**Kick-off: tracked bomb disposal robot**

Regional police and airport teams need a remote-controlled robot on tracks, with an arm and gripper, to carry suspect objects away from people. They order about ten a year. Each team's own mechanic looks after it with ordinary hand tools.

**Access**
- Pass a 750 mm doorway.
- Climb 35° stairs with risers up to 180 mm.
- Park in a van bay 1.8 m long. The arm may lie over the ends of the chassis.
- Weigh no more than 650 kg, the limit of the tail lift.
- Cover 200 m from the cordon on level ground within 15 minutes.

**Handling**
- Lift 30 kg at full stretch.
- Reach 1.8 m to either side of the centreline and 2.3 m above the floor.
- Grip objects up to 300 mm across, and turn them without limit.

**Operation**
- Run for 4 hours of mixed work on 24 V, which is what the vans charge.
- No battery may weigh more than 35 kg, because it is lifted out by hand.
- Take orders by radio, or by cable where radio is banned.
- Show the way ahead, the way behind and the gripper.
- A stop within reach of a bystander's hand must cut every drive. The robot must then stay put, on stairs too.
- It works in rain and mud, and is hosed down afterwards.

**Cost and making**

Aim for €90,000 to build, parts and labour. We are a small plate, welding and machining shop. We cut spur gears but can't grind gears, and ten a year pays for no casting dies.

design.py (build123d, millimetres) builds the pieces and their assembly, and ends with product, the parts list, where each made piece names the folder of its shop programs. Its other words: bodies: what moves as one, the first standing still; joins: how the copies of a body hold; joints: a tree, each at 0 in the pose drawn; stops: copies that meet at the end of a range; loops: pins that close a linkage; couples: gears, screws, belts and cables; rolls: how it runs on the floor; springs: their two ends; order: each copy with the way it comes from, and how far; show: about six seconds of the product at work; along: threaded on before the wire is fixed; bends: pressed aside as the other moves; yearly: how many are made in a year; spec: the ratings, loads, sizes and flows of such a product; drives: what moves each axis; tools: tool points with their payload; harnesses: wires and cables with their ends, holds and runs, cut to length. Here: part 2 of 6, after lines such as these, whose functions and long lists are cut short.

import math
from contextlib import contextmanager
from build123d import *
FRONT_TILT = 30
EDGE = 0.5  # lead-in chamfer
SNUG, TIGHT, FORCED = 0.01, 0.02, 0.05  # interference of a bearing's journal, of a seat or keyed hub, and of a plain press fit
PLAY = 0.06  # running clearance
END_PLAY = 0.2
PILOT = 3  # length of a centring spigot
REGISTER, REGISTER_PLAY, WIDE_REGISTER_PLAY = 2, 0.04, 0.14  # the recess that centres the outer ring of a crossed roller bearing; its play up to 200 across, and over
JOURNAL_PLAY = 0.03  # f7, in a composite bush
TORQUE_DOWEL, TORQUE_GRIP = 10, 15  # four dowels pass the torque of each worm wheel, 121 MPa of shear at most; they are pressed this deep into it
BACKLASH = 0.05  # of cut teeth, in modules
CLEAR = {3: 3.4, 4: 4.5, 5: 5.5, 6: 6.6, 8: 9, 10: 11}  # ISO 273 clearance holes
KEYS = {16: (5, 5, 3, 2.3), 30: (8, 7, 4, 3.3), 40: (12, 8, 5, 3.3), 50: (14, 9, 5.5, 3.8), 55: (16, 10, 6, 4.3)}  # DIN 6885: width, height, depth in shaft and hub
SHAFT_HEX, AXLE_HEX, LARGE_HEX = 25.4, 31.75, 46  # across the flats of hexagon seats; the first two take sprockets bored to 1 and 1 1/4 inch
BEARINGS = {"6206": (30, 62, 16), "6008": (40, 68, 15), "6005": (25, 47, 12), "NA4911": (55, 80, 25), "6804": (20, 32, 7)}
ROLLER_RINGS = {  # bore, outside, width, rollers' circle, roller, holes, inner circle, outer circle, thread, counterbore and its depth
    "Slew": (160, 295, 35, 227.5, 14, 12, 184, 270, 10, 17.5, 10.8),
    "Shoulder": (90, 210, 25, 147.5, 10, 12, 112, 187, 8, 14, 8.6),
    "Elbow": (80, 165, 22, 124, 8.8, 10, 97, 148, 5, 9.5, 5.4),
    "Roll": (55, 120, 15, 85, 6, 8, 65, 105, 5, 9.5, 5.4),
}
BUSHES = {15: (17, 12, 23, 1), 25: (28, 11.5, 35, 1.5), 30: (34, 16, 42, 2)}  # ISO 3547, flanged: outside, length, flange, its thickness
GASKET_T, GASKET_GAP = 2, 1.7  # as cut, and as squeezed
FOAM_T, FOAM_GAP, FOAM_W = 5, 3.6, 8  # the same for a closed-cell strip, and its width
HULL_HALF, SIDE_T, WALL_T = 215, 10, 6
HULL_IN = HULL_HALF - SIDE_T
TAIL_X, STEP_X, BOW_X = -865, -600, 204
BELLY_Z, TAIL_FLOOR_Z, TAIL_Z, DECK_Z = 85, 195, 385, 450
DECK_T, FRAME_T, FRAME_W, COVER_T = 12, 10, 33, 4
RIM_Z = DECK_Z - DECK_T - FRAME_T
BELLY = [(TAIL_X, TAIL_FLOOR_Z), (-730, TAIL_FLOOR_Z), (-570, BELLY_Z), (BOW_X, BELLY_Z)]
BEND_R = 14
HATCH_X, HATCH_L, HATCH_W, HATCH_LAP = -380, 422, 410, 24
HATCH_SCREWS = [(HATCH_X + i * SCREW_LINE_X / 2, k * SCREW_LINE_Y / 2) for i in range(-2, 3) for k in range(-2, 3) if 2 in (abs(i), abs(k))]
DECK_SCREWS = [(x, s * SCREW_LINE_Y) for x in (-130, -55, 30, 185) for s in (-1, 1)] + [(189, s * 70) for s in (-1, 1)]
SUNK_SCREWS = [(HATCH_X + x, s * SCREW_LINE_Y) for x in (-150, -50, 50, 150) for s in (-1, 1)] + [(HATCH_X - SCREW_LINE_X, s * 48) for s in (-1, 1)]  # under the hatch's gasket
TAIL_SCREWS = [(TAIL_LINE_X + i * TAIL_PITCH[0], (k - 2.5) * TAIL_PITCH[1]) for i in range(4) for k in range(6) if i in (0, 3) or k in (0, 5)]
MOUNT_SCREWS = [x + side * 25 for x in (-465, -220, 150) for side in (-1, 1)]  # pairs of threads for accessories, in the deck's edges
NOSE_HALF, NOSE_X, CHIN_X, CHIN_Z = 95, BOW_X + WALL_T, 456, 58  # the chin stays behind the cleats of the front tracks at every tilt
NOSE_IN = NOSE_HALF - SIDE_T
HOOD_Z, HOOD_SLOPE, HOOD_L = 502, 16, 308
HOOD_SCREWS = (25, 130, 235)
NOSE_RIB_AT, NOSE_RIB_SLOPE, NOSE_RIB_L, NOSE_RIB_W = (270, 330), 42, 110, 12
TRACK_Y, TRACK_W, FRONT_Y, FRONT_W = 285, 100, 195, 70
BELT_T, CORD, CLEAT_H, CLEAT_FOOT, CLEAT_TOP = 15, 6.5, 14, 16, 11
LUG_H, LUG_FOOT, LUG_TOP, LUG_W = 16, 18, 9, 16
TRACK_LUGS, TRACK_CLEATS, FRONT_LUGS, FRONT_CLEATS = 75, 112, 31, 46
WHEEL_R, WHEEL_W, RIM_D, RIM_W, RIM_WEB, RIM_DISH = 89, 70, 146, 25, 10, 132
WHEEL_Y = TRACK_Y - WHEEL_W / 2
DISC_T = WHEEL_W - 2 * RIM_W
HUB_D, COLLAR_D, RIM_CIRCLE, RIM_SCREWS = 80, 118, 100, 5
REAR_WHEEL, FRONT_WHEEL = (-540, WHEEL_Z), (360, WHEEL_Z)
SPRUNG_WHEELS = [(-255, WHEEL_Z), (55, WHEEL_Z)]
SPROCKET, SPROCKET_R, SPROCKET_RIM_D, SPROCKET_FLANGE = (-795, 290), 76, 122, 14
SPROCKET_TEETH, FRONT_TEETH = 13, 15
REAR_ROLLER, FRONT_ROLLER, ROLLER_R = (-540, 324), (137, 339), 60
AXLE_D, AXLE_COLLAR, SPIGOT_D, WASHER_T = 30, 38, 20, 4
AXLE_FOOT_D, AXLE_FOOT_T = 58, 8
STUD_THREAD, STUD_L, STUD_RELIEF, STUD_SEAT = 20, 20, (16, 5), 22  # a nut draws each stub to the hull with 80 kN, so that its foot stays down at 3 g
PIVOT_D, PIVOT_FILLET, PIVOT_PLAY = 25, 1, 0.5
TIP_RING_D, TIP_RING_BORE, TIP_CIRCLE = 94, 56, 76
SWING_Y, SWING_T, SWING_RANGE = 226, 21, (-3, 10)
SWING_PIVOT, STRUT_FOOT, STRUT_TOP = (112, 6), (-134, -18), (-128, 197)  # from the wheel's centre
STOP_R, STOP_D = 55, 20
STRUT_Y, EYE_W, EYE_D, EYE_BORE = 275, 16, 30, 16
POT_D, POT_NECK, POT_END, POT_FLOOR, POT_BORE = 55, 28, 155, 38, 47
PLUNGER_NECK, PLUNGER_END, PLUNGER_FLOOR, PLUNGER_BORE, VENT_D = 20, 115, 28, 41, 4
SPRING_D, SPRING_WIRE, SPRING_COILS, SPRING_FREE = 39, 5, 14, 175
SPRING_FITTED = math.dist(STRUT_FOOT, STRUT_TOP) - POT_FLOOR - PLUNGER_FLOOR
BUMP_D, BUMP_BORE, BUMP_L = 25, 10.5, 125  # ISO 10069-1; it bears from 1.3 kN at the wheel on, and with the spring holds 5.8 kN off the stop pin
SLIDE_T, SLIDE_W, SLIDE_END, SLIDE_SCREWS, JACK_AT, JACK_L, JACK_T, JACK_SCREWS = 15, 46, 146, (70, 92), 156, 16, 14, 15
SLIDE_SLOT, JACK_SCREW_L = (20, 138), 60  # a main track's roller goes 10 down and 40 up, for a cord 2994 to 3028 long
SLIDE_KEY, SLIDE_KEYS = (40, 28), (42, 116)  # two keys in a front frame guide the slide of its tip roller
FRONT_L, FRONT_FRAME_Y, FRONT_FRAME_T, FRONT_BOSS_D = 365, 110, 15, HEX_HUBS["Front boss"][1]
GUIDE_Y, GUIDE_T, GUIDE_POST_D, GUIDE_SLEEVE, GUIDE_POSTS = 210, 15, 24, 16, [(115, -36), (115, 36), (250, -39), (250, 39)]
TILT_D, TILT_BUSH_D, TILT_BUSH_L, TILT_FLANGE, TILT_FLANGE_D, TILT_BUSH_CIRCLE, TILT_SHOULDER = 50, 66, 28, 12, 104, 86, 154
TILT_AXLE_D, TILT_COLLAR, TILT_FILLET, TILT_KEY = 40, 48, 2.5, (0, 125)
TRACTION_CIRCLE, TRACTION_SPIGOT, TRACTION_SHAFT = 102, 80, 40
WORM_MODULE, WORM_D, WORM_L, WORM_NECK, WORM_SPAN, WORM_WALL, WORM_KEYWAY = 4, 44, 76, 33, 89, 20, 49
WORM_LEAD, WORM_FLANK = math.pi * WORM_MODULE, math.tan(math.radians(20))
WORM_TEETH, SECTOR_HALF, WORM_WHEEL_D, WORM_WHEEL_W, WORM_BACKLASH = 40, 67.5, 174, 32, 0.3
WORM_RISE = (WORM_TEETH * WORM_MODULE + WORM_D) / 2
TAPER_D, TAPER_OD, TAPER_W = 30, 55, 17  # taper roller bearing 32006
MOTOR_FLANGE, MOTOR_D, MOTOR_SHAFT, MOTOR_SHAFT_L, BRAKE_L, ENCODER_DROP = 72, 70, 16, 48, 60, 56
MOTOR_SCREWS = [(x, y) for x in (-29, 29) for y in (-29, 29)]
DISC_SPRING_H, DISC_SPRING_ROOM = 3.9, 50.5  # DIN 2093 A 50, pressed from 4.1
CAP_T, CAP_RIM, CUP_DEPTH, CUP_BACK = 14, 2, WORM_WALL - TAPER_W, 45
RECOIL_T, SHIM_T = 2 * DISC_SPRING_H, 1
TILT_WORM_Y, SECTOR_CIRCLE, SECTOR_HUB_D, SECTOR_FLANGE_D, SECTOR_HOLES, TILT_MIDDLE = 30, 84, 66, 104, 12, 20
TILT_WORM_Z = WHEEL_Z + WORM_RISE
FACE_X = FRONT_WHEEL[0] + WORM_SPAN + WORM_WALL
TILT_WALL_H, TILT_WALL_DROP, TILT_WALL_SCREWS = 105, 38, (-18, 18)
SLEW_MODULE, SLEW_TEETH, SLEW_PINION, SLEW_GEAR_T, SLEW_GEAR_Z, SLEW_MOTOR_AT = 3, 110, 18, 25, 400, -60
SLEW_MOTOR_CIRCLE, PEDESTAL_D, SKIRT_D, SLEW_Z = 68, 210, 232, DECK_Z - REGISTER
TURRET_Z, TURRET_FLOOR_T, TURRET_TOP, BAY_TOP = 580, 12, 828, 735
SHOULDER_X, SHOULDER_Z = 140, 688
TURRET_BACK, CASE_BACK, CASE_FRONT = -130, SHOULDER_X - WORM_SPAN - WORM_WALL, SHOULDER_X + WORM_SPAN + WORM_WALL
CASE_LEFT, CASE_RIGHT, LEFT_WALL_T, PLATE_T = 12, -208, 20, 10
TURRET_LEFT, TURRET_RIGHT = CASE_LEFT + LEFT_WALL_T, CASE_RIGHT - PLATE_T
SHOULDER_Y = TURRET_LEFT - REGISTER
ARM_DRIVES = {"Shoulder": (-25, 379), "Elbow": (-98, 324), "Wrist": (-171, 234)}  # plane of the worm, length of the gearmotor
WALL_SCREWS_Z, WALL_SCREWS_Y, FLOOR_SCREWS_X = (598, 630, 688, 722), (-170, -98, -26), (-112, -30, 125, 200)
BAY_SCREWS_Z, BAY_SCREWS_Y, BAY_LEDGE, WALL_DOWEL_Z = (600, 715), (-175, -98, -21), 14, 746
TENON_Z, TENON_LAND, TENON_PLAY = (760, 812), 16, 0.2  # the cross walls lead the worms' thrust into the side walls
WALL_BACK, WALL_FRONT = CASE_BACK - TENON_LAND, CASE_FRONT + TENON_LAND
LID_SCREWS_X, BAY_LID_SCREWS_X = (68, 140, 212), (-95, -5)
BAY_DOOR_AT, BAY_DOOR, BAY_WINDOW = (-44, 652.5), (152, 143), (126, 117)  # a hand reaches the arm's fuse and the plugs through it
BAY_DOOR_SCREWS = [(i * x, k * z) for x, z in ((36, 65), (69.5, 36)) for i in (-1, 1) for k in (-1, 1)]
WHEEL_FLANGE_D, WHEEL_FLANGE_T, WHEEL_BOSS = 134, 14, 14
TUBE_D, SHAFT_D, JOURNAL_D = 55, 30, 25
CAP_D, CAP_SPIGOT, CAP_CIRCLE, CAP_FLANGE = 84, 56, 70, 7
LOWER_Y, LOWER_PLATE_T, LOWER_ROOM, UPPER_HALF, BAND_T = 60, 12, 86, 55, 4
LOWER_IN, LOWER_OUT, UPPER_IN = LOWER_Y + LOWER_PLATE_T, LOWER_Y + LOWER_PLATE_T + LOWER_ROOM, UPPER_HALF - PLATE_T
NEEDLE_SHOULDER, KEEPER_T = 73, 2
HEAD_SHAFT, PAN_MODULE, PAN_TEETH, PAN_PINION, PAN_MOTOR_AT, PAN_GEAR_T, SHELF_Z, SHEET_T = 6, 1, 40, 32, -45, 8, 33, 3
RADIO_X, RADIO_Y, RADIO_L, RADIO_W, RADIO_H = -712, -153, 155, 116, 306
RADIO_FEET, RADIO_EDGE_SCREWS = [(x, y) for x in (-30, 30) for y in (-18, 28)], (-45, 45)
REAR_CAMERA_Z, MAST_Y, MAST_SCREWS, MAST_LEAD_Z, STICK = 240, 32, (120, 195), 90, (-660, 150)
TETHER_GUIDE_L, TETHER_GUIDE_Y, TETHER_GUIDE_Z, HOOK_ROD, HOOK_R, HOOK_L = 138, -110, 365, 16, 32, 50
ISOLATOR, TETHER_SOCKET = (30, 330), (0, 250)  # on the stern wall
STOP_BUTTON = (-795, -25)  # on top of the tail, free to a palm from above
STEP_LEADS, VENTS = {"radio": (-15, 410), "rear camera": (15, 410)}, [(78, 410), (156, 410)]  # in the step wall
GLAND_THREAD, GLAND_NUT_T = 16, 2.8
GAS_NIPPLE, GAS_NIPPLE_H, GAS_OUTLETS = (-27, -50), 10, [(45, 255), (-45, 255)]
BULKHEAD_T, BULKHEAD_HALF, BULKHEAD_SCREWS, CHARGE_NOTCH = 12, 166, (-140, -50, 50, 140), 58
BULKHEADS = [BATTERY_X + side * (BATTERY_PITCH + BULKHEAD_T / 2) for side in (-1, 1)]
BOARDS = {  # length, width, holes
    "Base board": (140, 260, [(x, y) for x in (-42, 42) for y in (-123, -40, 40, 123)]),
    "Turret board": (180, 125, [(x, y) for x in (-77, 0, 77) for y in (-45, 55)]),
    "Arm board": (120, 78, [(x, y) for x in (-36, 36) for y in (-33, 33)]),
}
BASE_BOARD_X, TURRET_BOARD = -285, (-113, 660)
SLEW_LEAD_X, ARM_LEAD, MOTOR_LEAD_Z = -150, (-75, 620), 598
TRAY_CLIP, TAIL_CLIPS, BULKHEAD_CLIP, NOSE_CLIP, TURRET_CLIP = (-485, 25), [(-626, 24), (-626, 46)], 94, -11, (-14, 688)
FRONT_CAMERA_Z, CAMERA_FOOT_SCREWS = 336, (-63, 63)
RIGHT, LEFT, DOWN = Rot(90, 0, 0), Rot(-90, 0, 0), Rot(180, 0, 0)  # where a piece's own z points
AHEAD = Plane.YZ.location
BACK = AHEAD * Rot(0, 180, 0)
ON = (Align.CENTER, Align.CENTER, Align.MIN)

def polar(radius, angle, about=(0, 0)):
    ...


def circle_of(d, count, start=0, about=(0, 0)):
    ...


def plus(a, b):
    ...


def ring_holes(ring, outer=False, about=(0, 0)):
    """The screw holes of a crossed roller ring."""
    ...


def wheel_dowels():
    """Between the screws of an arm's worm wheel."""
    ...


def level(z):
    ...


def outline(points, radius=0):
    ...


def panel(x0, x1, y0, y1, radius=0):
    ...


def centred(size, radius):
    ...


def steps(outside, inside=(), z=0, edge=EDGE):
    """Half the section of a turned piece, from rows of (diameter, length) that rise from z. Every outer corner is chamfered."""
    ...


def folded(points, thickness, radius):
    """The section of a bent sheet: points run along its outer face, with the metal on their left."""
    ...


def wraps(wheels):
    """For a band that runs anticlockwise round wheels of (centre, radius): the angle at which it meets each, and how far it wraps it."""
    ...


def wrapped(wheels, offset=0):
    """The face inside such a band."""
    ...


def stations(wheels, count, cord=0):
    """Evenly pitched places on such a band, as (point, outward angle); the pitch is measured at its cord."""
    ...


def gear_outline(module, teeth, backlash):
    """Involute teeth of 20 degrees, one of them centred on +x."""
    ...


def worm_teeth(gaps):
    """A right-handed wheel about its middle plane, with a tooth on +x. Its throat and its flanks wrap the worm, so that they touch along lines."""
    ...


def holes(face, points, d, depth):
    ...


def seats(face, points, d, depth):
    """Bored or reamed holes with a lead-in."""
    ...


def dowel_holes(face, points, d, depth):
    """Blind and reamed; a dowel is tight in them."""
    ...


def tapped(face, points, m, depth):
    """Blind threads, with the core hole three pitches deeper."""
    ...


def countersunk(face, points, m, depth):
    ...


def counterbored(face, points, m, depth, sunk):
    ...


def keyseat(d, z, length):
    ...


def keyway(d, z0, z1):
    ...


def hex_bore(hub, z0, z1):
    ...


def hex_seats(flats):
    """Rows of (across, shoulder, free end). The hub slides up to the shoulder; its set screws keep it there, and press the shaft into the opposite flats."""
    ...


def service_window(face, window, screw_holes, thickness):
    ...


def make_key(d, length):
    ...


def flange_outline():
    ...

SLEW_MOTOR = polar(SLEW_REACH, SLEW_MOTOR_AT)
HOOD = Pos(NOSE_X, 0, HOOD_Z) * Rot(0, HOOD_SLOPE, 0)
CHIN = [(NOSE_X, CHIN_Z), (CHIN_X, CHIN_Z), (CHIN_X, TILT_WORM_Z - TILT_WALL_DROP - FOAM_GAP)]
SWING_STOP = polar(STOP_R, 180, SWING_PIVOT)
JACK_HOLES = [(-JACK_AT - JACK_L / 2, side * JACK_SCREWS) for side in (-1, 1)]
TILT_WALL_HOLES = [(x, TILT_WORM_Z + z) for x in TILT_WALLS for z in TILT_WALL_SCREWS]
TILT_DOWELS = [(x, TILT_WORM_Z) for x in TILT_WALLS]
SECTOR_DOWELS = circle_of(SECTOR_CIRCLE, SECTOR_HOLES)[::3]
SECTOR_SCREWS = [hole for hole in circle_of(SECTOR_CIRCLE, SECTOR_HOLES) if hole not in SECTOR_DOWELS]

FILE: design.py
STUBS = [("Hull axle", REAR_WHEEL), ("Hull axle", REAR_ROLLER), *[(piece, plus(centre, offset)) for centre in SPRUNG_WHEELS for piece, offset in (("Swing pivot", SWING_PIVOT), ("Stop pin", SWING_STOP))]]


def under_hood(x):
    return HOOD_Z - (x - NOSE_X) * math.tan(math.radians(HOOD_SLOPE))


def make_hull_side():
    face = level(SIDE_T)
    with BuildPart() as side:
        extrude(outline([*BELLY, (BOW_X, RIM_Z), (STEP_X, RIM_Z), (STEP_X, TAIL_Z - FRAME_T), (TAIL_X, TAIL_Z - FRAME_T)]), SIDE_T)
        seats(face, [SPROCKET], TRACTION_SPIGOT, SIDE_T)
        holes(face, circle_of(TRACTION_CIRCLE, 8, 22.5, SPROCKET), CLEAR[8], SIDE_T)
        seats(face, [point for _, point in STUBS], STUD_SEAT, SIDE_T)
        holes(face, [plus(wheel, STRUT_TOP) for wheel in SPRUNG_WHEELS] + [plus(FRONT_ROLLER, (0, -drop)) for drop in SLIDE_SCREWS], 10, SIDE_T)
        holes(face, [plus(FRONT_ROLLER, (across, along)) for along, across in JACK_HOLES], 6, SIDE_T)
    return side.part


def make_belly():
    with BuildPart() as belly:
        extrude(Plane.XZ * folded(BELLY, WALL_T, BEND_R), HULL_IN, both=True)
        countersunk(level(BELLY_Z) * DOWN, [(x, y) for x in BULKHEADS for y in BULKHEAD_SCREWS], 6, WALL_T)
    return belly.part


def make_bow_wall():
    half = [(NOSE_HALF, CHIN_Z), (NOSE_HALF, BELLY_Z), (HULL_HALF, BELLY_Z), (HULL_HALF, DECK_Z), (NOSE_HALF, DECK_Z), (NOSE_HALF, HOOD_Z)]
    with BuildPart() as wall:
        extrude(outline(half + [(-y, z) for y, z in half[::-1]]), WALL_T)
        extrude(panel(-70, 75, TILT_WORM_Z - 50, RIM_Z - 20, 12), WALL_T, mode=Mode.SUBTRACT)  # way for the tilt motor
    return wall.part


def make_stern_wall():
    with BuildPart() as wall:
        extrude(panel(-HULL_HALF, HULL_HALF, TAIL_FLOOR_Z, TAIL_Z), WALL_T)
        face = level(WALL_T)
        holes(face, [ISOLATOR, TETHER_SOCKET], 26, WALL_T)
        holes(face, [plus(unit, (0, z)) for unit in (ISOLATOR, TETHER_SOCKET) for z in (-22, 22)], CLEAR[5], WALL_T)
        holes(face, GAS_OUTLETS, GLAND_THREAD, WALL_T)
        holes(face, [(TETHER_GUIDE_Y, TETHER_GUIDE_Z)], HOOK_ROD + 0.2, WALL_T)
    return wall.part


def make_step_wall():
    with BuildPart() as wall:
        extrude(panel(-HULL_IN, HULL_IN, TAIL_Z - FRAME_T, RIM_Z), WALL_T)
        holes(level(WALL_T), [*STEP_LEADS.values(), *VENTS], GLAND_THREAD, WALL_T)
    return wall.part


def make_deck_frame():
    with BuildPart() as frame:
        extrude(panel(STEP_X, BOW_X, -HULL_HALF, HULL_HALF), FRAME_T)
        extrude(panel(STEP_X + FRAME_W, BOW_X - FRAME_W, FRAME_W - HULL_HALF, HULL_HALF - FRAME_W, 10), FRAME_T, mode=Mode.SUBTRACT)
        holes(level(FRAME_T), [SLEW_MOTOR], 78, FRAME_T)  # way for the slew pinion
        holes(level(FRAME_T), DECK_SCREWS + SUNK_SCREWS, 8, FRAME_T)
    return frame.part


def tail_rim():
    return panel(TAIL_X, STEP_X, -HULL_HALF, HULL_HALF) - panel(TAIL_X + FRAME_W, STEP_X - FRAME_W, FRAME_W - HULL_HALF, HULL_HALF - FRAME_W, 10)


def make_tail_frame():
    with BuildPart() as frame:
        extrude(tail_rim(), FRAME_T)
        holes(level(FRAME_T), TAIL_SCREWS, 6, FRAME_T)
        holes(level(FRAME_T), TAIL_CLIPS, 5, FRAME_T)
    return frame.part


def make_tail_gasket():
    with BuildPart() as gasket:
        extrude(tail_rim(), GASKET_T)
        holes(level(GASKET_T), TAIL_SCREWS, CLEAR[6], GASKET_T)
    return gasket.part


def make_tail_cover():
    with BuildPart() as cover:
        extrude(panel(TAIL_X, STEP_X - 1, -HULL_HALF, HULL_HALF, 4), COVER_T)
        holes(level(COVER_T), TAIL_SCREWS, CLEAR[6], COVER_T)
        holes(level(COVER_T), [STICK, *[plus((RADIO_X, RADIO_Y), foot) for foot in RADIO_FEET]], CLEAR[6], COVER_T)
        holes(level(COVER_T), [STOP_BUTTON], 22.3, COVER_T)  # IEC 60947-5-1
    return cover.part


def hatch_outline(inset=0):
    return panel(HATCH_X - HATCH_L / 2 + inset, HATCH_X + HATCH_L / 2 - inset, inset - HATCH_W / 2, HATCH_W / 2 - inset, 12)


def make_deck():
    face = level(DECK_T)
    with BuildPart() as deck:
        extrude(panel(STEP_X, BOW_X - 1, -HULL_HALF, HULL_HALF, 4) - hatch_outline(HATCH_LAP), DECK_T)
        holes(face, DECK_SCREWS, CLEAR[8], DECK_T)
        countersunk(face, SUNK_SCREWS, 8, DECK_T)
        holes(face, HATCH_SCREWS, 6, DECK_T)
        holes(face, [(0, 0)], 244, DECK_T)
        seats(face, [(0, 0)], ROLLER_RINGS["Slew"][1] + WIDE_REGISTER_PLAY, REGISTER)
        holes(face, ring_holes("Slew", True), 10, DECK_T)
        for edge, z in ((LEFT, -DECK_T / 2), (RIGHT, DECK_T / 2)):
            tapped(edge * level(HULL_HALF), [(x, z) for x in MOUNT_SCREWS], 6, 12)
        seats(face, [SLEW_MOTOR], 50, DECK_T)
        holes(face, circle_of(SLEW_MOTOR_CIRCLE, 6, 0, SLEW_MOTOR), CLEAR[6], DECK_T)
        holes(face, [(SLEW_LEAD_X, SLEW_MOTOR[1])], GLAND_THREAD, DECK_T)
    return deck.part


def make_hatch():
    with BuildPart() as hatch:
        extrude(hatch_outline(), COVER_T)
        holes(level(COVER_T), HATCH_SCREWS, CLEAR[6], COVER_T)
    return hatch.part


def make_hatch_gasket():
    with BuildPart() as gasket:
        extrude(hatch_outline() - hatch_outline(HATCH_LAP), GASKET_T)
        holes(level(GASKET_T), HATCH_SCREWS, CLEAR[6], GASKET_T)
    return gasket.part


def make_nose_side():
    face, x, z = level(SIDE_T), FACE_X + 5, CHIN[2][1]
    with BuildPart() as side:
        extrude(outline([*CHIN[:2], (CHIN_X, z - 25), (x, z), (x, under_hood(x)), (NOSE_X, HOOD_Z)]), SIDE_T)
        fillet(side.edges().filter_by(Axis.Z).sort_by_distance((CHIN_X, CHIN_Z, 0))[0], BEND_R + WALL_T)
        seats(face, [FRONT_WHEEL], TILT_BUSH_D, SIDE_T)
        holes(face, circle_of(TILT_BUSH_CIRCLE, 4, 45, FRONT_WHEEL), 6, SIDE_T)
        holes(face, TILT_WALL_HOLES, CLEAR[10], SIDE_T)
        seats(face, TILT_DOWELS, 10 + TIGHT, SIDE_T)
        tapped(LEFT * HOOD, [(x, -SIDE_T / 2) for x in HOOD_SCREWS], 5, 10)
    return side.part


def make_nose_rib():
    with BuildPart() as rib:
        extrude(centred((NOSE_RIB_L, NOSE_RIB_W), 3), WALL_T)
    return rib.part


def make_chin():
    with BuildPart() as chin:
        extrude(Plane.XZ * folded(CHIN, WALL_T, BEND_R), NOSE_IN, both=True)
    return chin.part


def make_hood():
    with BuildPart() as hood:
        extrude(panel(-WALL_T - 2, HOOD_L, -NOSE_HALF - 5, NOSE_HALF + 5, 8), COVER_T)
        holes(level(COVER_T), [(x, side * (NOSE_HALF - SIDE_T / 2)) for x in HOOD_SCREWS for side in (-1, 1)], CLEAR[5], COVER_T)
    return hood.part


# ---------------------------------------------------------------- Running gear

TRACK_WHEELS = [(SPROCKET, SPROCKET_R), (REAR_WHEEL, WHEEL_R), (FRONT_WHEEL, WHEEL_R), (FRONT_ROLLER, ROLLER_R), (REAR_ROLLER, ROLLER_R)]
FRONT_WHEELS = [((0, 0), WHEEL_R), ((FRONT_L, 0), ROLLER_R)]


def rubber_track(wheels, width, lugs, cleats):
    def along(count):
        return [Pos(*point) * Rot(0, 0, angle) for point, angle in stations(wheels, count, CORD)]

    with BuildPart() as track:
        with BuildSketch():
            add(wrapped(wheels, BELT_T))
            with Locations(*along(cleats)):
                add(outline([(BELT_T - 2, -CLEAT_FOOT / 2), (BELT_T + CLEAT_H, -CLEAT_TOP / 2), (BELT_T + CLEAT_H, CLEAT_TOP / 2), (BELT_T - 2, CLEAT_FOOT / 2)]))
            add(wrapped(wheels), mode=Mode.SUBTRACT)
        extrude(amount=width / 2, both=True)
        with BuildSketch():
            with Locations(*along(lugs)):
                add(outline([(-LUG_H, -LUG_TOP / 2), (1, -LUG_FOOT / 2), (1, LUG_FOOT / 2), (-LUG_H, LUG_TOP / 2)]))
        extrude(amount=LUG_W / 2, both=True)
    return track.part


def make_main_track():
    return rubber_track(TRACK_WHEELS, TRACK_W, TRACK_LUGS, TRACK_CLEATS)


def make_front_track():
    return rubber_track(FRONT_WHEELS, FRONT_W, FRONT_LUGS, FRONT_CLEATS)


def bearing_seat(number):
    _, outside, width = BEARINGS[number]
    return outside - TIGHT, width


def wheel_bore(length, number="6206"):
    _, outside, width = BEARINGS[number]
    return [bearing_seat(number), (outside - 7, length - 2 * width), bearing_seat(number)]


def make_wheel_hub():
    with BuildPart() as hub:
        revolve(steps([(HUB_D - PLAY, RIM_W), (COLLAR_D, DISC_T), (HUB_D - PLAY, RIM_W)], wheel_bore(WHEEL_W)), Axis.Z)
        holes(level(RIM_W + DISC_T), circle_of(RIM_CIRCLE, RIM_SCREWS), CLEAR[8], DISC_T)
    return hub.part


def make_front_hub():
    length, seat = TRACK_Y - FRONT_Y + WHEEL_W, RIM_W + DISC_T + RIM_WEB
    with BuildPart() as hub:
        revolve(steps([(HUB_D - PLAY, seat), (COLLAR_D, length - 2 * seat), (HUB_D - PLAY, seat)], wheel_bore(length, "6008")), Axis.Z)
        for face in (level(length - seat), level(seat) * DOWN):
            tapped(face, circle_of(RIM_CIRCLE, RIM_SCREWS), 8, 17)
    return hub.part


def rim_holes(top):
    """Five screws pass, and five threads between them take the screws of the opposite rim."""
    holes(level(top), circle_of(RIM_CIRCLE, RIM_SCREWS), CLEAR[8], top)
    holes(level(top), circle_of(RIM_CIRCLE, RIM_SCREWS, 180), 8, top)


def make_wheel_rim():
    with BuildPart() as rim:
        revolve(steps([(RIM_D, RIM_W)], [(HUB_D, RIM_WEB), (RIM_DISH, RIM_W - RIM_WEB)], edge=1), Axis.Z)
        rim_holes(RIM_WEB)
    return rim.part


def make_sprocket_rim():
    with BuildPart() as rim:
        revolve(steps([(SPROCKET_RIM_D, RIM_W)], [(HUB_D, RIM_W)], edge=1), Axis.Z)
        rim_holes(RIM_W)
    return rim.part


def make_tyre():
    """Vulcanised onto its rim, which is bare, blasted and primed there."""
    with BuildPart() as tyre:
        revolve(steps([(2 * WHEEL_R, RIM_W)], [(RIM_D, RIM_W)], edge=0), Axis.Z)
    return tyre.part


def make_sprocket_tyre():
    with BuildPart() as tyre:
        revolve(steps([(2 * SPROCKET_R, RIM_W)], [(SPROCKET_RIM_D, RIM_W)], edge=0), Axis.Z)
    return tyre.part


def tooth_disc(radius, teeth, phase=0):
    """Its gaps take the track's lugs"""
    floor = radius - LUG_H - 1.5
    with BuildPart() as disc:
        with BuildSketch():
            Circle(radius - 1)
            with PolarLocations(0, teeth, phase):
                add(outline([(floor, -LUG_TOP / 2 - 1), (radius + 3, -LUG_FOOT / 2 - 2.5), (radius + 3, LUG_FOOT / 2 + 2.5), (floor, LUG_TOP / 2 + 1)], 2), mode=Mode.SUBTRACT)
        extrude(amount=DISC_T)
        seats(level(DISC_T), [(0, 0)], HUB_D, DISC_T)
        holes(level(DISC_T), circle_of(RIM_CIRCLE, RIM_SCREWS), CLEAR[8], DISC_T)
    return disc.part


def lug_angle(wheels, count, index):
    """Where the lug stands that is nearest the middle of a wheel's wrap."""
    meets, wrap = wraps(wheels)[index]
    middle = polar(wheels[index][1], meets + wrap / 2, wheels[index][0])
    return min(stations(wheels, count, CORD), key=lambda place: math.dist(place[0], middle))[1]


def make_sprocket_disc():
    return tooth_disc(SPROCKET_R, SPROCKET_TEETH)


def make_outer_front_disc():
    return tooth_disc(WHEEL_R, FRONT_TEETH)


def make_inner_front_disc():
    return tooth_disc(WHEEL_R, FRONT_TEETH, FRONT_TILT + lug_angle(FRONT_WHEELS, FRONT_LUGS, 0) - lug_angle(TRACK_WHEELS, TRACK_LUGS, 2))


def make_sprocket_hub():
    with BuildPart() as hub:
        revolve(steps([(COLLAR_D, SPROCKET_FLANGE), (HUB_D - PLAY, WHEEL_W)], [(TRACTION_SHAFT, SPROCKET_FLANGE + WHEEL_W)], z=-SPROCKET_FLANGE), Axis.Z)
        holes(level(0), circle_of(RIM_CIRCLE, RIM_SCREWS), CLEAR[8], SPROCKET_FLANGE)
        keyway(TRACTION_SHAFT, -SPROCKET_FLANGE, WHEEL_W)
    return hub.part


def make_roller():
    with BuildPart() as roller:
        revolve(steps([(2 * ROLLER_R, RIM_W), (2 * (ROLLER_R - LUG_H - 2), DISC_T), (2 * ROLLER_R, RIM_W)], wheel_bore(WHEEL_W), edge=1), Axis.Z)
    return roller.part


def make_tip_wheel():
    with BuildPart() as wheel:
        add(make_roller())
        tapped(level(WHEEL_W), circle_of(TIP_CIRCLE, RIM_SCREWS), 6, 13)
    return wheel.part


def make_tip_wheel_ring():
    """It shuts the outer bearing into its seat."""
    with BuildPart() as ring:
        revolve(steps([(TIP_RING_D, SHEET_T)], [(TIP_RING_BORE, SHEET_T)], edge=0), Axis.Z)
        holes(level(SHEET_T), circle_of(TIP_CIRCLE, RIM_SCREWS), CLEAR[6], SHEET_T)
    return ring.part


STUD = [(STUD_THREAD, STUD_L), STUD_RELIEF, (STUD_SEAT - 0.02, SIDE_T - 1)]
STUD_END = -sum(length for _, length in STUD)


def stub_axle(root, collar, foot=0):
    """Its root, a stud or a spigot that is screwed from behind, lies under z = 0."""
    neck = [(foot, AXLE_FOOT_T), (AXLE_COLLAR, collar - AXLE_FOOT_T)] if foot else [(AXLE_COLLAR, collar)]
    end, journal = -sum(length for _, length in root), WHEEL_W - 0.5
    with BuildPart() as axle:
        revolve(steps([*root, *neck, (AXLE_D, journal)], z=end), Axis.Z)
        tapped(level(collar + journal), [(0, 0)], 10, 24)
        if root != STUD:
            tapped(level(end) * DOWN, [(0, 0)], 10, 24)
    return axle.part


def make_hull_axle():
    return stub_axle(STUD, WHEEL_Y - HULL_HALF, foot=AXLE_FOOT_D)


def make_swing_axle():
    return stub_axle([(AXLE_D + FORCED, SWING_T - 1)], WHEEL_Y - SWING_Y - SWING_T)


def make_slide_axle():
    return stub_axle([(SPIGOT_D - 0.02, 2.5)], WHEEL_Y - HULL_HALF - SLIDE_T, foot=SLIDE_W)


def make_swing_pivot():
    lip = BUSHES[PIVOT_D][3] + PIVOT_PLAY / 2
    collar, journal = SWING_Y - lip - HULL_HALF, SWING_T + 2 * lip
    with BuildPart() as pivot:
        revolve(steps([*STUD, (AXLE_COLLAR, collar), (PIVOT_D - JOURNAL_PLAY, journal)], z=STUD_END), Axis.Z)
        fillet(pivot.edges().filter_by(GeomType.CIRCLE).filter_by_position(Axis.Z, collar - 0.1, collar + 0.1).sort_by(SortBy.RADIUS)[0], PIVOT_FILLET)
        tapped(level(collar + journal), [(0, 0)], 10, 15)
    return pivot.part


def make_stop_pin():
    with BuildPart() as pin:
        revolve(steps([*STUD, (AXLE_COLLAR, SWING_Y - HULL_HALF - 1), (STOP_D, SWING_T)], z=STUD_END), Axis.Z)
    return pin.part


def make_end_washer():
    with BuildPart() as washer:
        revolve(steps([(AXLE_COLLAR, WASHER_T)], [(CLEAR[10], WASHER_T)], edge=0), Axis.Z)
    return washer.part


def make_sprocket_washer():
    with BuildPart() as washer:
        revolve(steps([(TILT_COLLAR, WASHER_T)], [(CLEAR[10], WASHER_T)], edge=0), Axis.Z)
    return washer.part


def bearing_spacer(over, number="6206", d=AXLE_COLLAR):
    bore, _, width = BEARINGS[number]
    with BuildPart() as spacer:
        revolve(steps([(d, over - 2 * width)], [(bore + 0.5, over - 2 * width)], edge=0), Axis.Z)
    return spacer.part


def make_wheel_spacer():
    return bearing_spacer(WHEEL_W)


def make_front_spacer():
    return bearing_spacer(TRACK_Y - FRONT_Y + WHEEL_W, "6008", TILT_COLLAR)


def make_swing_arm():
    face = level(SWING_T)
    with BuildPart() as arm:
        with BuildSketch():
            add(wrapped([(STRUT_FOOT, 17), (SWING_PIVOT, 25), ((0, 0), 30)]))
            SlotArc(Edge.make_three_point_arc(*[polar(STOP_R, 180 + a, SWING_PIVOT) for a in (SWING_RANGE[0], 0, SWING_RANGE[1])]), STOP_D + 0.3, mode=Mode.SUBTRACT)
        extrude(amount=SWING_T)
        seats(face, [(0, 0)], AXLE_D, SWING_T)
        seats(face, [SWING_PIVOT], BUSHES[PIVOT_D][0], SWING_T)
        holes(face, [STRUT_FOOT], 10, SWING_T)
    return arm.part


def strut_eye():
    """Two flats and a reamed cross hole at the origin."""
    for side in (-1, 1):
        extrude(panel(-EYE_D, EYE_D, side * EYE_W / 2, side * EYE_D), EYE_D / 2, both=True, mode=Mode.SUBTRACT)
    holes(LEFT * level(EYE_W / 2), [(0, 0)], EYE_BORE, EYE_W)


def make_spring_pot():
    with BuildPart() as pot:
        revolve(steps([(EYE_D, EYE_D / 2 + POT_NECK), (POT_D, POT_END - POT_NECK)], [(0, EYE_D / 2 + POT_FLOOR), (POT_BORE, POT_END - POT_FLOOR)], z=-EYE_D / 2, edge=1), Axis.Z)
        strut_eye()
    return pot.part


def make_plunger():
    with BuildPart() as plunger:
        revolve(steps([(EYE_D, EYE_D / 2 + PLUNGER_NECK), (POT_BORE - 0.1, PLUNGER_END - PLUNGER_NECK)],
                      [(0, EYE_D / 2 + PLUNGER_FLOOR), (PLUNGER_BORE, PLUNGER_END - PLUNGER_FLOOR)], z=-EYE_D / 2), Axis.Z)
        strut_eye()
        holes(level(PLUNGER_NECK) * DOWN, [(0, 18)], VENT_D, PLUNGER_FLOOR - PLUNGER_NECK)  # vent and drain
    return plunger.part


def make_road_spring():
    with BuildPart() as spring:
        revolve(steps([(SPRING_D, SPRING_FITTED)], [(SPRING_D - 2 * SPRING_WIRE, SPRING_FITTED)], edge=0), Axis.Z)
    return spring.part


def make_bump_stop():
    with BuildPart() as buffer:
        revolve(steps([(BUMP_D, BUMP_L)], [(BUMP_BORE, BUMP_L)], edge=0), Axis.Z)
    return buffer.part


def strut_sleeve(start):
    collar, journal = STRUT_Y - (EYE_W + END_PLAY) / 2 - start, EYE_W + END_PLAY
    with BuildPart() as sleeve:
        revolve(steps([(26, collar), (EYE_BORE - PLAY, journal)], [(10.5, collar + journal)]), Axis.Z)
    return sleeve.part


def make_top_sleeve():
    return strut_sleeve(HULL_HALF)


def make_foot_sleeve():
    return strut_sleeve(SWING_Y + SWING_T)


def make_tension_slide():
    with BuildPart() as slide:
        with BuildSketch():
            add(panel(-SLIDE_END, SLIDE_W / 2, -SLIDE_W / 2, SLIDE_W / 2, 8))
            with Locations((-sum(SLIDE_SLOT) / 2, 0)):
                SlotOverall(SLIDE_SLOT[1] - SLIDE_SLOT[0], KEYS[SLIDE_KEY[0]][0] + PLAY, mode=Mode.SUBTRACT)
        extrude(amount=SLIDE_T)
        seats(level(SLIDE_T), [(0, 0)], SPIGOT_D, 3)
        countersunk(DOWN, [(0, 0)], 10, SLIDE_T)
    return slide.part


def make_jack_block():
    with BuildPart() as block:
        extrude(panel(-JACK_AT - JACK_L, -JACK_AT, -SLIDE_W / 2, SLIDE_W / 2), JACK_T)
        counterbored(level(JACK_T), JACK_HOLES, 6, JACK_T, 6)
        holes(AHEAD * level(-JACK_AT), [(0, JACK_T / 2 - EDGE)], 8, JACK_L)
    return block.part


SLIDE_KEY_PLACES = [Pos(FRONT_L - back, 0, FRONT_FRAME_T - KEYS[SLIDE_KEY[0]][2]) for back in SLIDE_KEYS]


def make_front_frame():
    face, tip = level(FRONT_FRAME_T), (FRONT_L, 0)
    with BuildPart() as frame:
        extrude(wrapped([((0, 0), 58), (GUIDE_POSTS[2], 24), ((FRONT_L - 30, 0), 28), (GUIDE_POSTS[3], 24)]), FRONT_FRAME_T)
        add([seat * make_key(*SLIDE_KEY) for seat in SLIDE_KEY_PLACES], mode=Mode.SUBTRACT)
        holes(face, [(0, 0)], FRONT_BOSS_D + 0.2, FRONT_FRAME_T)
        holes(face, [(FRONT_L - back, 0) for back in SLIDE_SCREWS], 10, FRONT_FRAME_T)
        holes(face, [plus(tip, hole) for hole in JACK_HOLES], 6, FRONT_FRAME_T)
        holes(face, GUIDE_POSTS, GUIDE_POST_D - 1.8, FRONT_FRAME_T)
    return frame.part


BOSS_Y = NOSE_HALF + TILT_FLANGE + END_PLAY


def front_boss_blank():
    with BuildPart(mode=Mode.PRIVATE) as blank:
        revolve(steps([(FRONT_BOSS_D, TILT_SHOULDER - BOSS_Y)], [(LARGE_HEX - PLAY, TILT_SHOULDER - BOSS_Y)]), Axis.Z)
    return blank.part


def make_front_boss():
    with BuildPart() as boss:
        add(front_boss_blank())
        hex_bore("Front boss", 0, TILT_SHOULDER - BOSS_Y)
    return boss.part


def make_thrust_ring():
    length = FRONT_Y - WHEEL_W / 2 - TILT_SHOULDER
    with BuildPart() as ring:
        revolve(steps([(64, length - 1), (TILT_COLLAR, 1)], [(TILT_AXLE_D + 2 * TILT_FILLET, TILT_FILLET), (TILT_AXLE_D + 0.2, length - TILT_FILLET)], edge=0), Axis.Z)
    return ring.part


def make_track_guide():
    with BuildPart() as guide:
        with BuildSketch():
            add(wrapped(FRONT_WHEELS, -1))
            add(panel(50, FRONT_L - 35, -WHEEL_R, WHEEL_R), mode=Mode.INTERSECT)
            for centre, radius in FRONT_WHEELS:
                with Locations(centre):
                    Circle(radius + 4, mode=Mode.SUBTRACT)
        extrude(amount=GUIDE_T)
        holes(level(GUIDE_T), GUIDE_POSTS, GUIDE_SLEEVE, GUIDE_T)
    return guide.part

def make_guide_post():
    """Its spigot passes through the front frame and is welded behind it."""
    length, spigot = GUIDE_Y - FRONT_FRAME_Y - FRONT_FRAME_T, FRONT_FRAME_T + 6
    with BuildPart() as post:
        revolve(steps([(GUIDE_POST_D - 2, spigot), (GUIDE_POST_D, length), (GUIDE_SLEEVE - 0.4, GUIDE_T)], z=-spigot), Axis.Z)
        tapped(level(length + GUIDE_T), [(0, 0)], 10, 22)
    return post.part


TILT_FLATS = [(LARGE_HEX, side * BOSS_Y, side * TILT_SHOULDER) for side in (-1, 1)]


def tilt_shaft_blank():
    end, hub = WHEEL_Y + WHEEL_W - 0.5, NOSE_HALF - TILT_BUSH_L - 2
    half = [(TILT_AXLE_D, end - TILT_SHOULDER), (TILT_D - PLAY, TILT_SHOULDER - hub)]
    with BuildPart(mode=Mode.PRIVATE) as blank:
        revolve(steps([*half, (TILT_D + TIGHT, 2 * hub), *half[::-1]], z=-end, edge=1), Axis.Z)
        fillet([edge for edge in blank.edges().filter_by(GeomType.CIRCLE) if round(abs(edge.arc_center.Z), 3) == TILT_SHOULDER and round(2 * edge.radius, 3) == TILT_AXLE_D], TILT_FILLET)
    return blank.part


def make_tilt_shaft():
    with BuildPart() as shaft:
        add(tilt_shaft_blank())
        hex_seats(TILT_FLATS)
        keyseat(TILT_D, *TILT_KEY)
        for face in (level(0), DOWN):
            tapped(face * level(WHEEL_Y + WHEEL_W - 0.5), [(0, 0)], 10, 24)
    return shaft.part


def make_tilt_bush():
    with BuildPart() as bush:
        revolve(steps([(TILT_BUSH_D - 0.02, TILT_BUSH_L + SHIM_T), (TILT_FLANGE_D, TILT_FLANGE - SHIM_T)], [(TILT_D, TILT_BUSH_L + TILT_FLANGE - 7), (62, 7)], z=-TILT_BUSH_L), Axis.Z)
        counterbored(level(TILT_FLANGE), circle_of(TILT_BUSH_CIRCLE, 4, 45), 6, TILT_FLANGE, 6)
    return bush.part


def flange_shim(outside, spigot, circle, m):
    with BuildPart() as shim:
        revolve(steps([(outside, SHIM_T)], [(spigot + 1, SHIM_T)], edge=0), Axis.Z)
        holes(level(SHIM_T), circle_of(circle, 4, 45), CLEAR[m], SHIM_T)
    return shim.part


def make_tilt_shim():
    """Its thickness is chosen to suit the welded nose, so that the front frames keep their end play"""
    return flange_shim(TILT_FLANGE_D, TILT_BUSH_D, TILT_BUSH_CIRCLE, 6)


def make_tilt_sector():
    with BuildPart() as sector:
        worm_teeth(round(SECTOR_HALF * WORM_TEETH / 180) + 1)
        extrude(sector_outline(), WORM_WHEEL_W, both=True, mode=Mode.INTERSECT)
        seats(level(WORM_WHEEL_W / 2), [(0, 0)], SECTOR_HUB_D, WORM_WHEEL_W)
        holes(level(WORM_WHEEL_W / 2), SECTOR_SCREWS, CLEAR[10], WORM_WHEEL_W)
        holes(level(WORM_WHEEL_W / 2), SECTOR_DOWELS, TORQUE_DOWEL - TIGHT, WORM_WHEEL_W)
    return sector.part


def sector_outline():
    with BuildSketch() as sketch:
        Circle(SECTOR_FLANGE_D / 2)
        Polygon((0, 0), *[polar(1.5 * WORM_RISE, angle) for angle in (-SECTOR_HALF, 0, SECTOR_HALF)], align=None)
        fillet([sketch.vertices().sort_by_distance((*polar(SECTOR_FLANGE_D / 2, side * SECTOR_HALF), 0))[0] for side in (-1, 1)], 20)
    return sketch.sketch


def make_sector_hub():
    """It fills the room between the two bushes."""
    start, end = [side * (NOSE_HALF - TILT_BUSH_L - 1) - TILT_WORM_Y + WORM_WHEEL_W / 2 for side in (-1, 1)]
    with BuildPart() as hub:
        revolve(steps([(72, -start - 16), (SECTOR_FLANGE_D, 16), (SECTOR_HUB_D - PLAY, end)], [(TILT_D, end - start)], z=start), Axis.Z)
        holes(level(0), SECTOR_SCREWS, 10, 16)
        holes(level(0), SECTOR_DOWELS, TORQUE_DOWEL + TIGHT, 16)
        keyway(TILT_D, start, end)
    return hub.part


def worm_seats(centres):
    seats(level(WORM_WALL), centres, TAPER_OD, WORM_WALL)
    holes(level(WORM_WALL), [plus(centre, screw) for centre in centres for screw in MOTOR_SCREWS], 6, WORM_WALL)


def tilt_wall(top):
    """It lies against the left side of the nose, and a shim fills the gap on the right."""
    extrude(panel(SHIM_T - NOSE_IN, NOSE_IN, -TILT_WALL_DROP, top), WORM_WALL)
    worm_seats([(TILT_WORM_Y, 0)])
    for face in (AHEAD * level(NOSE_IN), BACK * level(NOSE_IN - SHIM_T)):
        tapped(face, [(z, WORM_WALL / 2) for z in TILT_WALL_SCREWS], 10, 18)
        dowel_holes(face, [(0, WORM_WALL / 2)], 10, 16)


FACE_TOP = under_hood(FACE_X) - TILT_WORM_Z - EDGE


def wall_shim(top):
    """Its thickness is chosen to suit the welded nose"""
    with BuildPart() as shim:
        extrude(panel(-WORM_WALL / 2, WORM_WALL / 2, -TILT_WALL_DROP, top, 1), SHIM_T)
        holes(level(SHIM_T), [(0, z) for z in (0, *TILT_WALL_SCREWS)], CLEAR[10], SHIM_T)
    return shim.part


def make_nose_shim():
    return wall_shim(TILT_WALL_H)


def make_face_shim():
    return wall_shim(FACE_TOP)


def make_nose_seal():
    """One shuts the nose between chin and face, and one between face and hood"""
    with BuildPart() as strip:
        Box(FOAM_W, 2 * NOSE_IN, FOAM_T, align=ON)
    return strip.part


def make_tilt_wall():
    with BuildPart() as wall:
        tilt_wall(TILT_WALL_H)
        tapped(LEFT * level(TILT_WALL_H), [(NOSE_CLIP, -WORM_WALL / 2)], 5, 10)
    return wall.part


def make_nose_face():
    with BuildPart() as wall:
        tilt_wall(FACE_TOP)
        holes(level(WORM_WALL), [(y, FRONT_CAMERA_Z + 8 - TILT_WORM_Z) for y in (-40, 40)], CLEAR[5], WORM_WALL)
        holes(level(WORM_WALL), [(0, FRONT_CAMERA_Z + 8 - TILT_WORM_Z)], 13, WORM_WALL)
    return wall.part


def worm_blank():
    end, half = WORM_SPAN + TAPER_W, [(TAPER_D + TIGHT, TAPER_W), (35, 8), (WORM_NECK, WORM_SPAN - 8 - WORM_L / 2)]
    bore = [(MOTOR_SHAFT, MOTOR_SHAFT_L + 6), (0, 2 * end - MOTOR_SHAFT_L - 6)]
    with BuildPart(mode=Mode.PRIVATE) as blank:
        revolve(Rot(0, 0, 90) * steps([*half, (WORM_D + 2 * WORM_MODULE, WORM_L), *half[::-1]], bore, z=-end), Axis.Z)
    return blank.part


def make_worm():
    """One right-handed start; the middle of a groove lies on +x at z = 0."""
    tip, root, end = WORM_D / 2 + WORM_MODULE, WORM_D / 2 - 1.25 * WORM_MODULE, WORM_SPAN + TAPER_W
    flank = [(r, WORM_LEAD / 4 + (r - WORM_D / 2) * WORM_FLANK) for r in (root, tip + 1)]
    with BuildPart() as groove:
        with BuildLine() as turn:
            Helix(WORM_LEAD, WORM_LEAD, WORM_D / 2)
        sweep(Plane.XZ * outline(flank + [(r, -z) for r, z in flank[::-1]]), turn.line, is_frenet=True)
    with BuildPart() as worm:
        add(worm_blank())
        for k in range(-4, 4):
            add(level(k * WORM_LEAD) * groove.part, mode=Mode.SUBTRACT)
        keyway(MOTOR_SHAFT, -end, WORM_KEYWAY - end)
    return worm.part


def worm_cap(thickness, spigot):
    extrude(flange_outline(), thickness)
    Cylinder((TAPER_OD - PLAY) / 2, thickness + spigot, align=ON)
    holes(level(thickness), MOTOR_SCREWS, CLEAR[6], thickness)


def make_thrust_cap():
    with BuildPart() as cap:
        worm_cap(CAP_T, CUP_DEPTH)
        holes(level(CAP_T + CUP_DEPTH), [(0, 0)], CUP_BACK, CUP_DEPTH)
    return cap.part


def make_recoil_cap():
    with BuildPart() as cap:
        worm_cap(CAP_T, CAP_RIM)
        holes(level(CAP_T + CAP_RIM), [(0, 0)], DISC_SPRING_ROOM, CAP_RIM + RECOIL_T - CUP_DEPTH)
    return cap.part


def make_recoil_housing():
    with BuildPart() as housing:
        worm_cap(RECOIL_T, CAP_RIM)
        holes(level(RECOIL_T + CAP_RIM), [(0, 0)], DISC_SPRING_ROOM, RECOIL_T + CAP_RIM)
        seats(DOWN, [(0, 0)], TAPER_OD, CUP_DEPTH + END_PLAY)
    return housing.part


# ---------------------------------------------------------------- Turret

WORM_Z = SHOULDER_Z + WORM_RISE
SHOULDER = (SHOULDER_X, SHOULDER_Z)
CROSS_WALLS = (CASE_BACK + WORM_WALL / 2, CASE_FRONT - WORM_WALL / 2)
SIDE_WALLS = (CASE_LEFT + LEFT_WALL_T / 2, CASE_RIGHT - PLATE_T / 2)
FLOOR_SCREWS = [(x, y) for x in CROSS_WALLS for y in WALL_SCREWS_Y] + [(x, SIDE_WALLS[0]) for x in FLOOR_SCREWS_X]
WALL_SCREWS = [(x, z) for x in CROSS_WALLS for z in WALL_SCREWS_Z]
WALL_DOWELS = [(x, WALL_DOWEL_Z) for x in CROSS_WALLS]
LEDGES = (TURRET_BACK + BAY_LEDGE / 2, CASE_BACK - BAY_LEDGE / 2)
LEDGE_SCREWS = [(x, BAY_TOP - PLATE_T / 2) for x in LEDGES]
BAY_LID_SCREWS = [(x, y) for x in BAY_LID_SCREWS_X for y in (SIDE_WALLS[0], CASE_RIGHT + BAY_LEDGE / 2)] + [(x, y) for x in LEDGES for y in BAY_SCREWS_Y]
SILL_SCREWS = [(x, TURRET_Z - TURRET_FLOOR_T / 2) for x in FLOOR_SCREWS_X]
PEDESTAL_SCREWS = [(x, y) for x, y in ring_holes("Slew") if y > 0 or abs(x - CROSS_WALLS[0]) > WORM_WALL]


def make_slew_gear():
    with BuildPart() as gear:
        extrude(gear_outline(SLEW_MODULE, SLEW_TEETH, BACKLASH * SLEW_MODULE), SLEW_GEAR_T)
        seats(level(SLEW_GEAR_T), [(0, 0)], ROLLER_RINGS["Slew"][0], SLEW_GEAR_T)
        holes(level(SLEW_GEAR_T), ring_holes("Slew"), CLEAR[10], SLEW_GEAR_T)
    return gear.part


def pinion(module, teeth, width):
    with BuildPart() as gear:
        extrude(gear_outline(module, teeth, BACKLASH * module), width)
        seats(level(width), [(0, 0)], MOTOR_SHAFT, width)
        keyway(MOTOR_SHAFT, 0, width)
    return gear.part


def make_slew_pinion():
    return pinion(SLEW_MODULE, SLEW_PINION, SLEW_GEAR_T + 4)


def make_pinion_washer():
    with BuildPart() as washer:
        revolve(steps([(28, WASHER_T)], [(CLEAR[6], WASHER_T)], edge=0), Axis.Z)
    return washer.part


def ring_spacer(ring, d, length, inside, below=PILOT, above=PILOT):
    """It stands on the inner ring of a crossed roller bearing, with a pilot at each end."""
    pilot, m = ROLLER_RINGS[ring][0] - PLAY, ROLLER_RINGS[ring][8]
    with BuildPart() as spacer:
        revolve(steps([(pilot, below), (d, length), (pilot, above)], inside, z=-below), Axis.Z)
        holes(level(length), ring_holes(ring), CLEAR[m], length)
    return spacer.part


def make_slew_spacer():
    length = SLEW_Z - SLEW_GEAR_Z - SLEW_GEAR_T
    return ring_spacer("Slew", PEDESTAL_D, length, [(148, length + 6)])


def make_pedestal():
    """Its skirt overhangs the raceway of the slewing ring, and carries the V-ring."""
    length, pilot = TURRET_Z - TURRET_FLOOR_T - SLEW_Z - ROLLER_RINGS["Slew"][2], (ROLLER_RINGS["Slew"][0] - PLAY, PILOT)
    with BuildPart() as pedestal:
        revolve(steps([pilot, (PEDESTAL_D, 2), (SKIRT_D, 10), (PEDESTAL_D, length - 12), pilot], [(148, length + 2 * PILOT)], z=-PILOT), Axis.Z)
        holes(level(length), ring_holes("Slew"), CLEAR[10], length)
    return pedestal.part


def needle_housing(length, below, above):
    seat = bearing_seat("NA4911")
    with BuildPart() as housing:
        add(ring_spacer("Shoulder", WHEEL_FLANGE_D, length, [(NEEDLE_SHOULDER, below + length + above - seat[1]), seat], below, above))
        holes(level(length), wheel_dowels(), TORQUE_DOWEL + TIGHT, length)
    return housing.part


def make_shoulder_spacer():
    length = SHOULDER_Y - ARM_DRIVES["Shoulder"][0] - WORM_WHEEL_W / 2
    return needle_housing(length, PILOT, WORM_WHEEL_W)


def make_root_ring():
    length = LOWER_Y - SHOULDER_Y - ROLLER_RINGS["Shoulder"][2]
    return needle_housing(length, 14, LOWER_PLATE_T)


def make_bearing_keeper():
    """Shuts a needle bearing's outer ring into its seat"""
    with BuildPart() as keeper:
        revolve(steps([(WHEEL_FLANGE_D, KEEPER_T)], [(NEEDLE_SHOULDER, KEEPER_T)], edge=0), Axis.Z)
        holes(level(KEEPER_T), ring_holes("Shoulder"), CLEAR[8], KEEPER_T)
    return keeper.part


NEEDLE_SPAN = (ARM_DRIVES["Shoulder"][0] - WORM_WHEEL_W / 2 + BEARINGS["NA4911"][2], LOWER_IN - BEARINGS["NA4911"][2])


def make_needle_spacer():
    """With it, both inner rings are shut in between the drive tube's collar and its sprocket; its belly keeps it in line until the tube slides in"""
    length = NEEDLE_SPAN[1] - NEEDLE_SPAN[0]
    with BuildPart() as spacer:
        revolve(steps([(62, 3), (NEEDLE_SHOULDER - 1, length - 6), (62, 3)], [(TUBE_D + 0.3, length)]), Axis.Z)
    return spacer.part


def make_elbow_spacer():
    return ring_spacer("Elbow", 114, LOWER_Y - UPPER_IN, [(66, LOWER_Y - UPPER_IN + 6)])


def make_turret_floor():
    face = level(TURRET_FLOOR_T)
    with BuildPart() as floor:
        with BuildSketch():
            add(panel(TURRET_BACK, CASE_FRONT, CASE_RIGHT, TURRET_LEFT))
            Circle(PEDESTAL_D / 2)
        extrude(amount=TURRET_FLOOR_T)
        holes(face, PEDESTAL_SCREWS, CLEAR[10], TURRET_FLOOR_T)
        extrude(panel(-30, CASE_BACK - 4, -40, CASE_LEFT, 10), TURRET_FLOOR_T, mode=Mode.SUBTRACT)  # cable way
        seats(DOWN, [(0, 0)], ROLLER_RINGS["Slew"][0], 3.5)
        countersunk(DOWN, [(x, -y) for x, y in FLOOR_SCREWS], 8, TURRET_FLOOR_T)
        tapped(RIGHT * level(-CASE_RIGHT), [(x, TURRET_FLOOR_T / 2) for x in FLOOR_SCREWS_X], 6, 14)
    return floor.part


def side_wall_threads(thickness, bay_top):
    """In the edges, for the lid and the back plate."""
    tapped(LEFT * level(TURRET_TOP), [(x, -thickness / 2) for x in LID_SCREWS_X], 5, 10)
    tapped(BACK * level(-TURRET_BACK), [(-z, thickness / 2) for z in BAY_SCREWS_Z], 5, 10)
    if bay_top:
        tapped(LEFT * level(BAY_TOP), [(x, -thickness / 2) for x in BAY_LID_SCREWS_X], 5, 10)


def mortises(thickness):
    half = WORM_WALL / 2 + TENON_PLAY
    for x in CROSS_WALLS:
        extrude(panel(x - half, x + half, TENON_Z[0] - EDGE, TENON_Z[1] + EDGE), thickness, mode=Mode.SUBTRACT)


def make_turret_left_wall():
    """Its top face looks into the gear case."""
    face = level(LEFT_WALL_T)
    with BuildPart() as wall:
        extrude(outline([(TURRET_BACK, TURRET_Z), (WALL_FRONT, TURRET_Z), (WALL_FRONT, TURRET_TOP), (WALL_BACK, TURRET_TOP), (WALL_BACK, BAY_TOP), (TURRET_BACK, BAY_TOP)]), LEFT_WALL_T)
        mortises(LEFT_WALL_T)
        holes(face, [SHOULDER], 160, LEFT_WALL_T)
        seats(DOWN, [(SHOULDER_X, -SHOULDER_Z)], ROLLER_RINGS["Shoulder"][1] + WIDE_REGISTER_PLAY, REGISTER)
        seats(face, WALL_DOWELS, 10 + TIGHT, LEFT_WALL_T)
        holes(face, LEDGE_SCREWS, CLEAR[5], LEFT_WALL_T)
        holes(face, ring_holes("Shoulder", True, SHOULDER), 8, LEFT_WALL_T)
        counterbored(DOWN, [(x, -z) for x, z in WALL_SCREWS], 8, LEFT_WALL_T, 9 + REGISTER)
        tapped(RIGHT * level(-TURRET_Z), [(x, LEFT_WALL_T / 2) for x in FLOOR_SCREWS_X], 8, 16)
        side_wall_threads(LEFT_WALL_T, True)
        holes(face, [ARM_LEAD], GLAND_THREAD, LEFT_WALL_T)
        tapped(face, [TURRET_CLIP], 5, 10)
    return wall.part


def cap_seats(face, centres):
    seats(face, centres, CAP_SPIGOT, PLATE_T)
    holes(face, [hole for centre in centres for hole in circle_of(CAP_CIRCLE, 4, 45, centre)], 5, PLATE_T)


def make_turret_right_wall():
    face, sill = level(PLATE_T), TURRET_Z - TURRET_FLOOR_T
    with BuildPart() as wall:
        extrude(outline([(TURRET_BACK, sill), (WALL_FRONT, sill), (WALL_FRONT, TURRET_TOP), (TURRET_BACK + 60, TURRET_TOP), (TURRET_BACK, TURRET_TOP - 40)]), PLATE_T)
        mortises(PLATE_T)
        cap_seats(face, [SHOULDER])
        holes(face, WALL_SCREWS, CLEAR[8], PLATE_T)
        holes(face, SILL_SCREWS, CLEAR[6], PLATE_T)
        seats(face, WALL_DOWELS, 10 + TIGHT, PLATE_T)
        holes(face, LEDGE_SCREWS, CLEAR[5], PLATE_T)
        service_window(face * Pos(*BAY_DOOR_AT), BAY_WINDOW, BAY_DOOR_SCREWS, PLATE_T)
        side_wall_threads(PLATE_T, False)
    return wall.part


def cross_wall():
    extrude(panel(CASE_RIGHT, CASE_LEFT, TURRET_Z, TURRET_TOP), WORM_WALL)
    extrude(panel(TURRET_RIGHT, TURRET_LEFT, *TENON_Z), WORM_WALL)
    worm_seats([(y, WORM_Z) for y, _ in ARM_DRIVES.values()])
    tapped(AHEAD * level(CASE_LEFT), [(z, WORM_WALL / 2) for z in WALL_SCREWS_Z], 8, 18)
    tapped(BACK * level(-CASE_RIGHT), [(-z, WORM_WALL / 2) for z in WALL_SCREWS_Z], 8, 18)
    dowel_holes(AHEAD * level(CASE_LEFT), [(WALL_DOWEL_Z, WORM_WALL / 2)], 10, 16)
    dowel_holes(BACK * level(-CASE_RIGHT), [(-WALL_DOWEL_Z, WORM_WALL / 2)], 10, 16)
    tapped(RIGHT * level(-TURRET_Z), [(y, WORM_WALL / 2) for y in WALL_SCREWS_Y], 8, 16)


def make_turret_front_wall():
    with BuildPart() as wall:
        cross_wall()
    return wall.part


def make_turret_motor_wall():
    with BuildPart() as wall:
        cross_wall()
        tapped(DOWN, [(TURRET_BOARD[0] - y, -TURRET_BOARD[1] - z) for y, z in BOARDS["Turret board"][2]], 3, 8)
    return wall.part


def make_turret_lid():
    with BuildPart() as lid:
        extrude(panel(CASE_BACK, CASE_FRONT, TURRET_RIGHT, TURRET_LEFT, 3), SHEET_T)
        holes(level(SHEET_T), [(x, y) for x in LID_SCREWS_X for y in SIDE_WALLS], CLEAR[5], SHEET_T)
    return lid.part


def bay_opening():
    return panel(TURRET_BACK + BAY_LEDGE, CASE_BACK - BAY_LEDGE, CASE_RIGHT + BAY_LEDGE, CASE_LEFT - 8, 8)


def make_bay_frame():
    """The ledge that the lid's gasket lies on"""
    with BuildPart() as frame:
        extrude(panel(TURRET_BACK, CASE_BACK, CASE_RIGHT, CASE_LEFT) - bay_opening(), PLATE_T)
        holes(level(PLATE_T), [(x, y) for x, y in BAY_LID_SCREWS if y < CASE_LEFT], 5, PLATE_T)
        tapped(LEFT * level(CASE_LEFT), [(x, -PLATE_T / 2) for x in LEDGES], 5, 12)
        tapped(RIGHT * level(-CASE_RIGHT), [(x, PLATE_T / 2) for x in LEDGES], 5, 12)
    return frame.part


def bay_cover(thickness, gap):
    extrude(panel(TURRET_BACK - COVER_T, CASE_BACK - gap, CASE_RIGHT + gap, TURRET_LEFT, 1), thickness)
    extrude(panel(WALL_BACK - gap, CASE_BACK, CASE_LEFT - gap, TURRET_LEFT), thickness, mode=Mode.SUBTRACT)
    holes(level(thickness), BAY_LID_SCREWS, CLEAR[5], thickness)


def make_bay_gasket():
    with BuildPart() as gasket:
        bay_cover(GASKET_T, 0)
        extrude(bay_opening(), GASKET_T, mode=Mode.SUBTRACT)
    return gasket.part


def make_bay_lid():
    with BuildPart() as lid:
        bay_cover(SHEET_T, EDGE)
    return lid.part
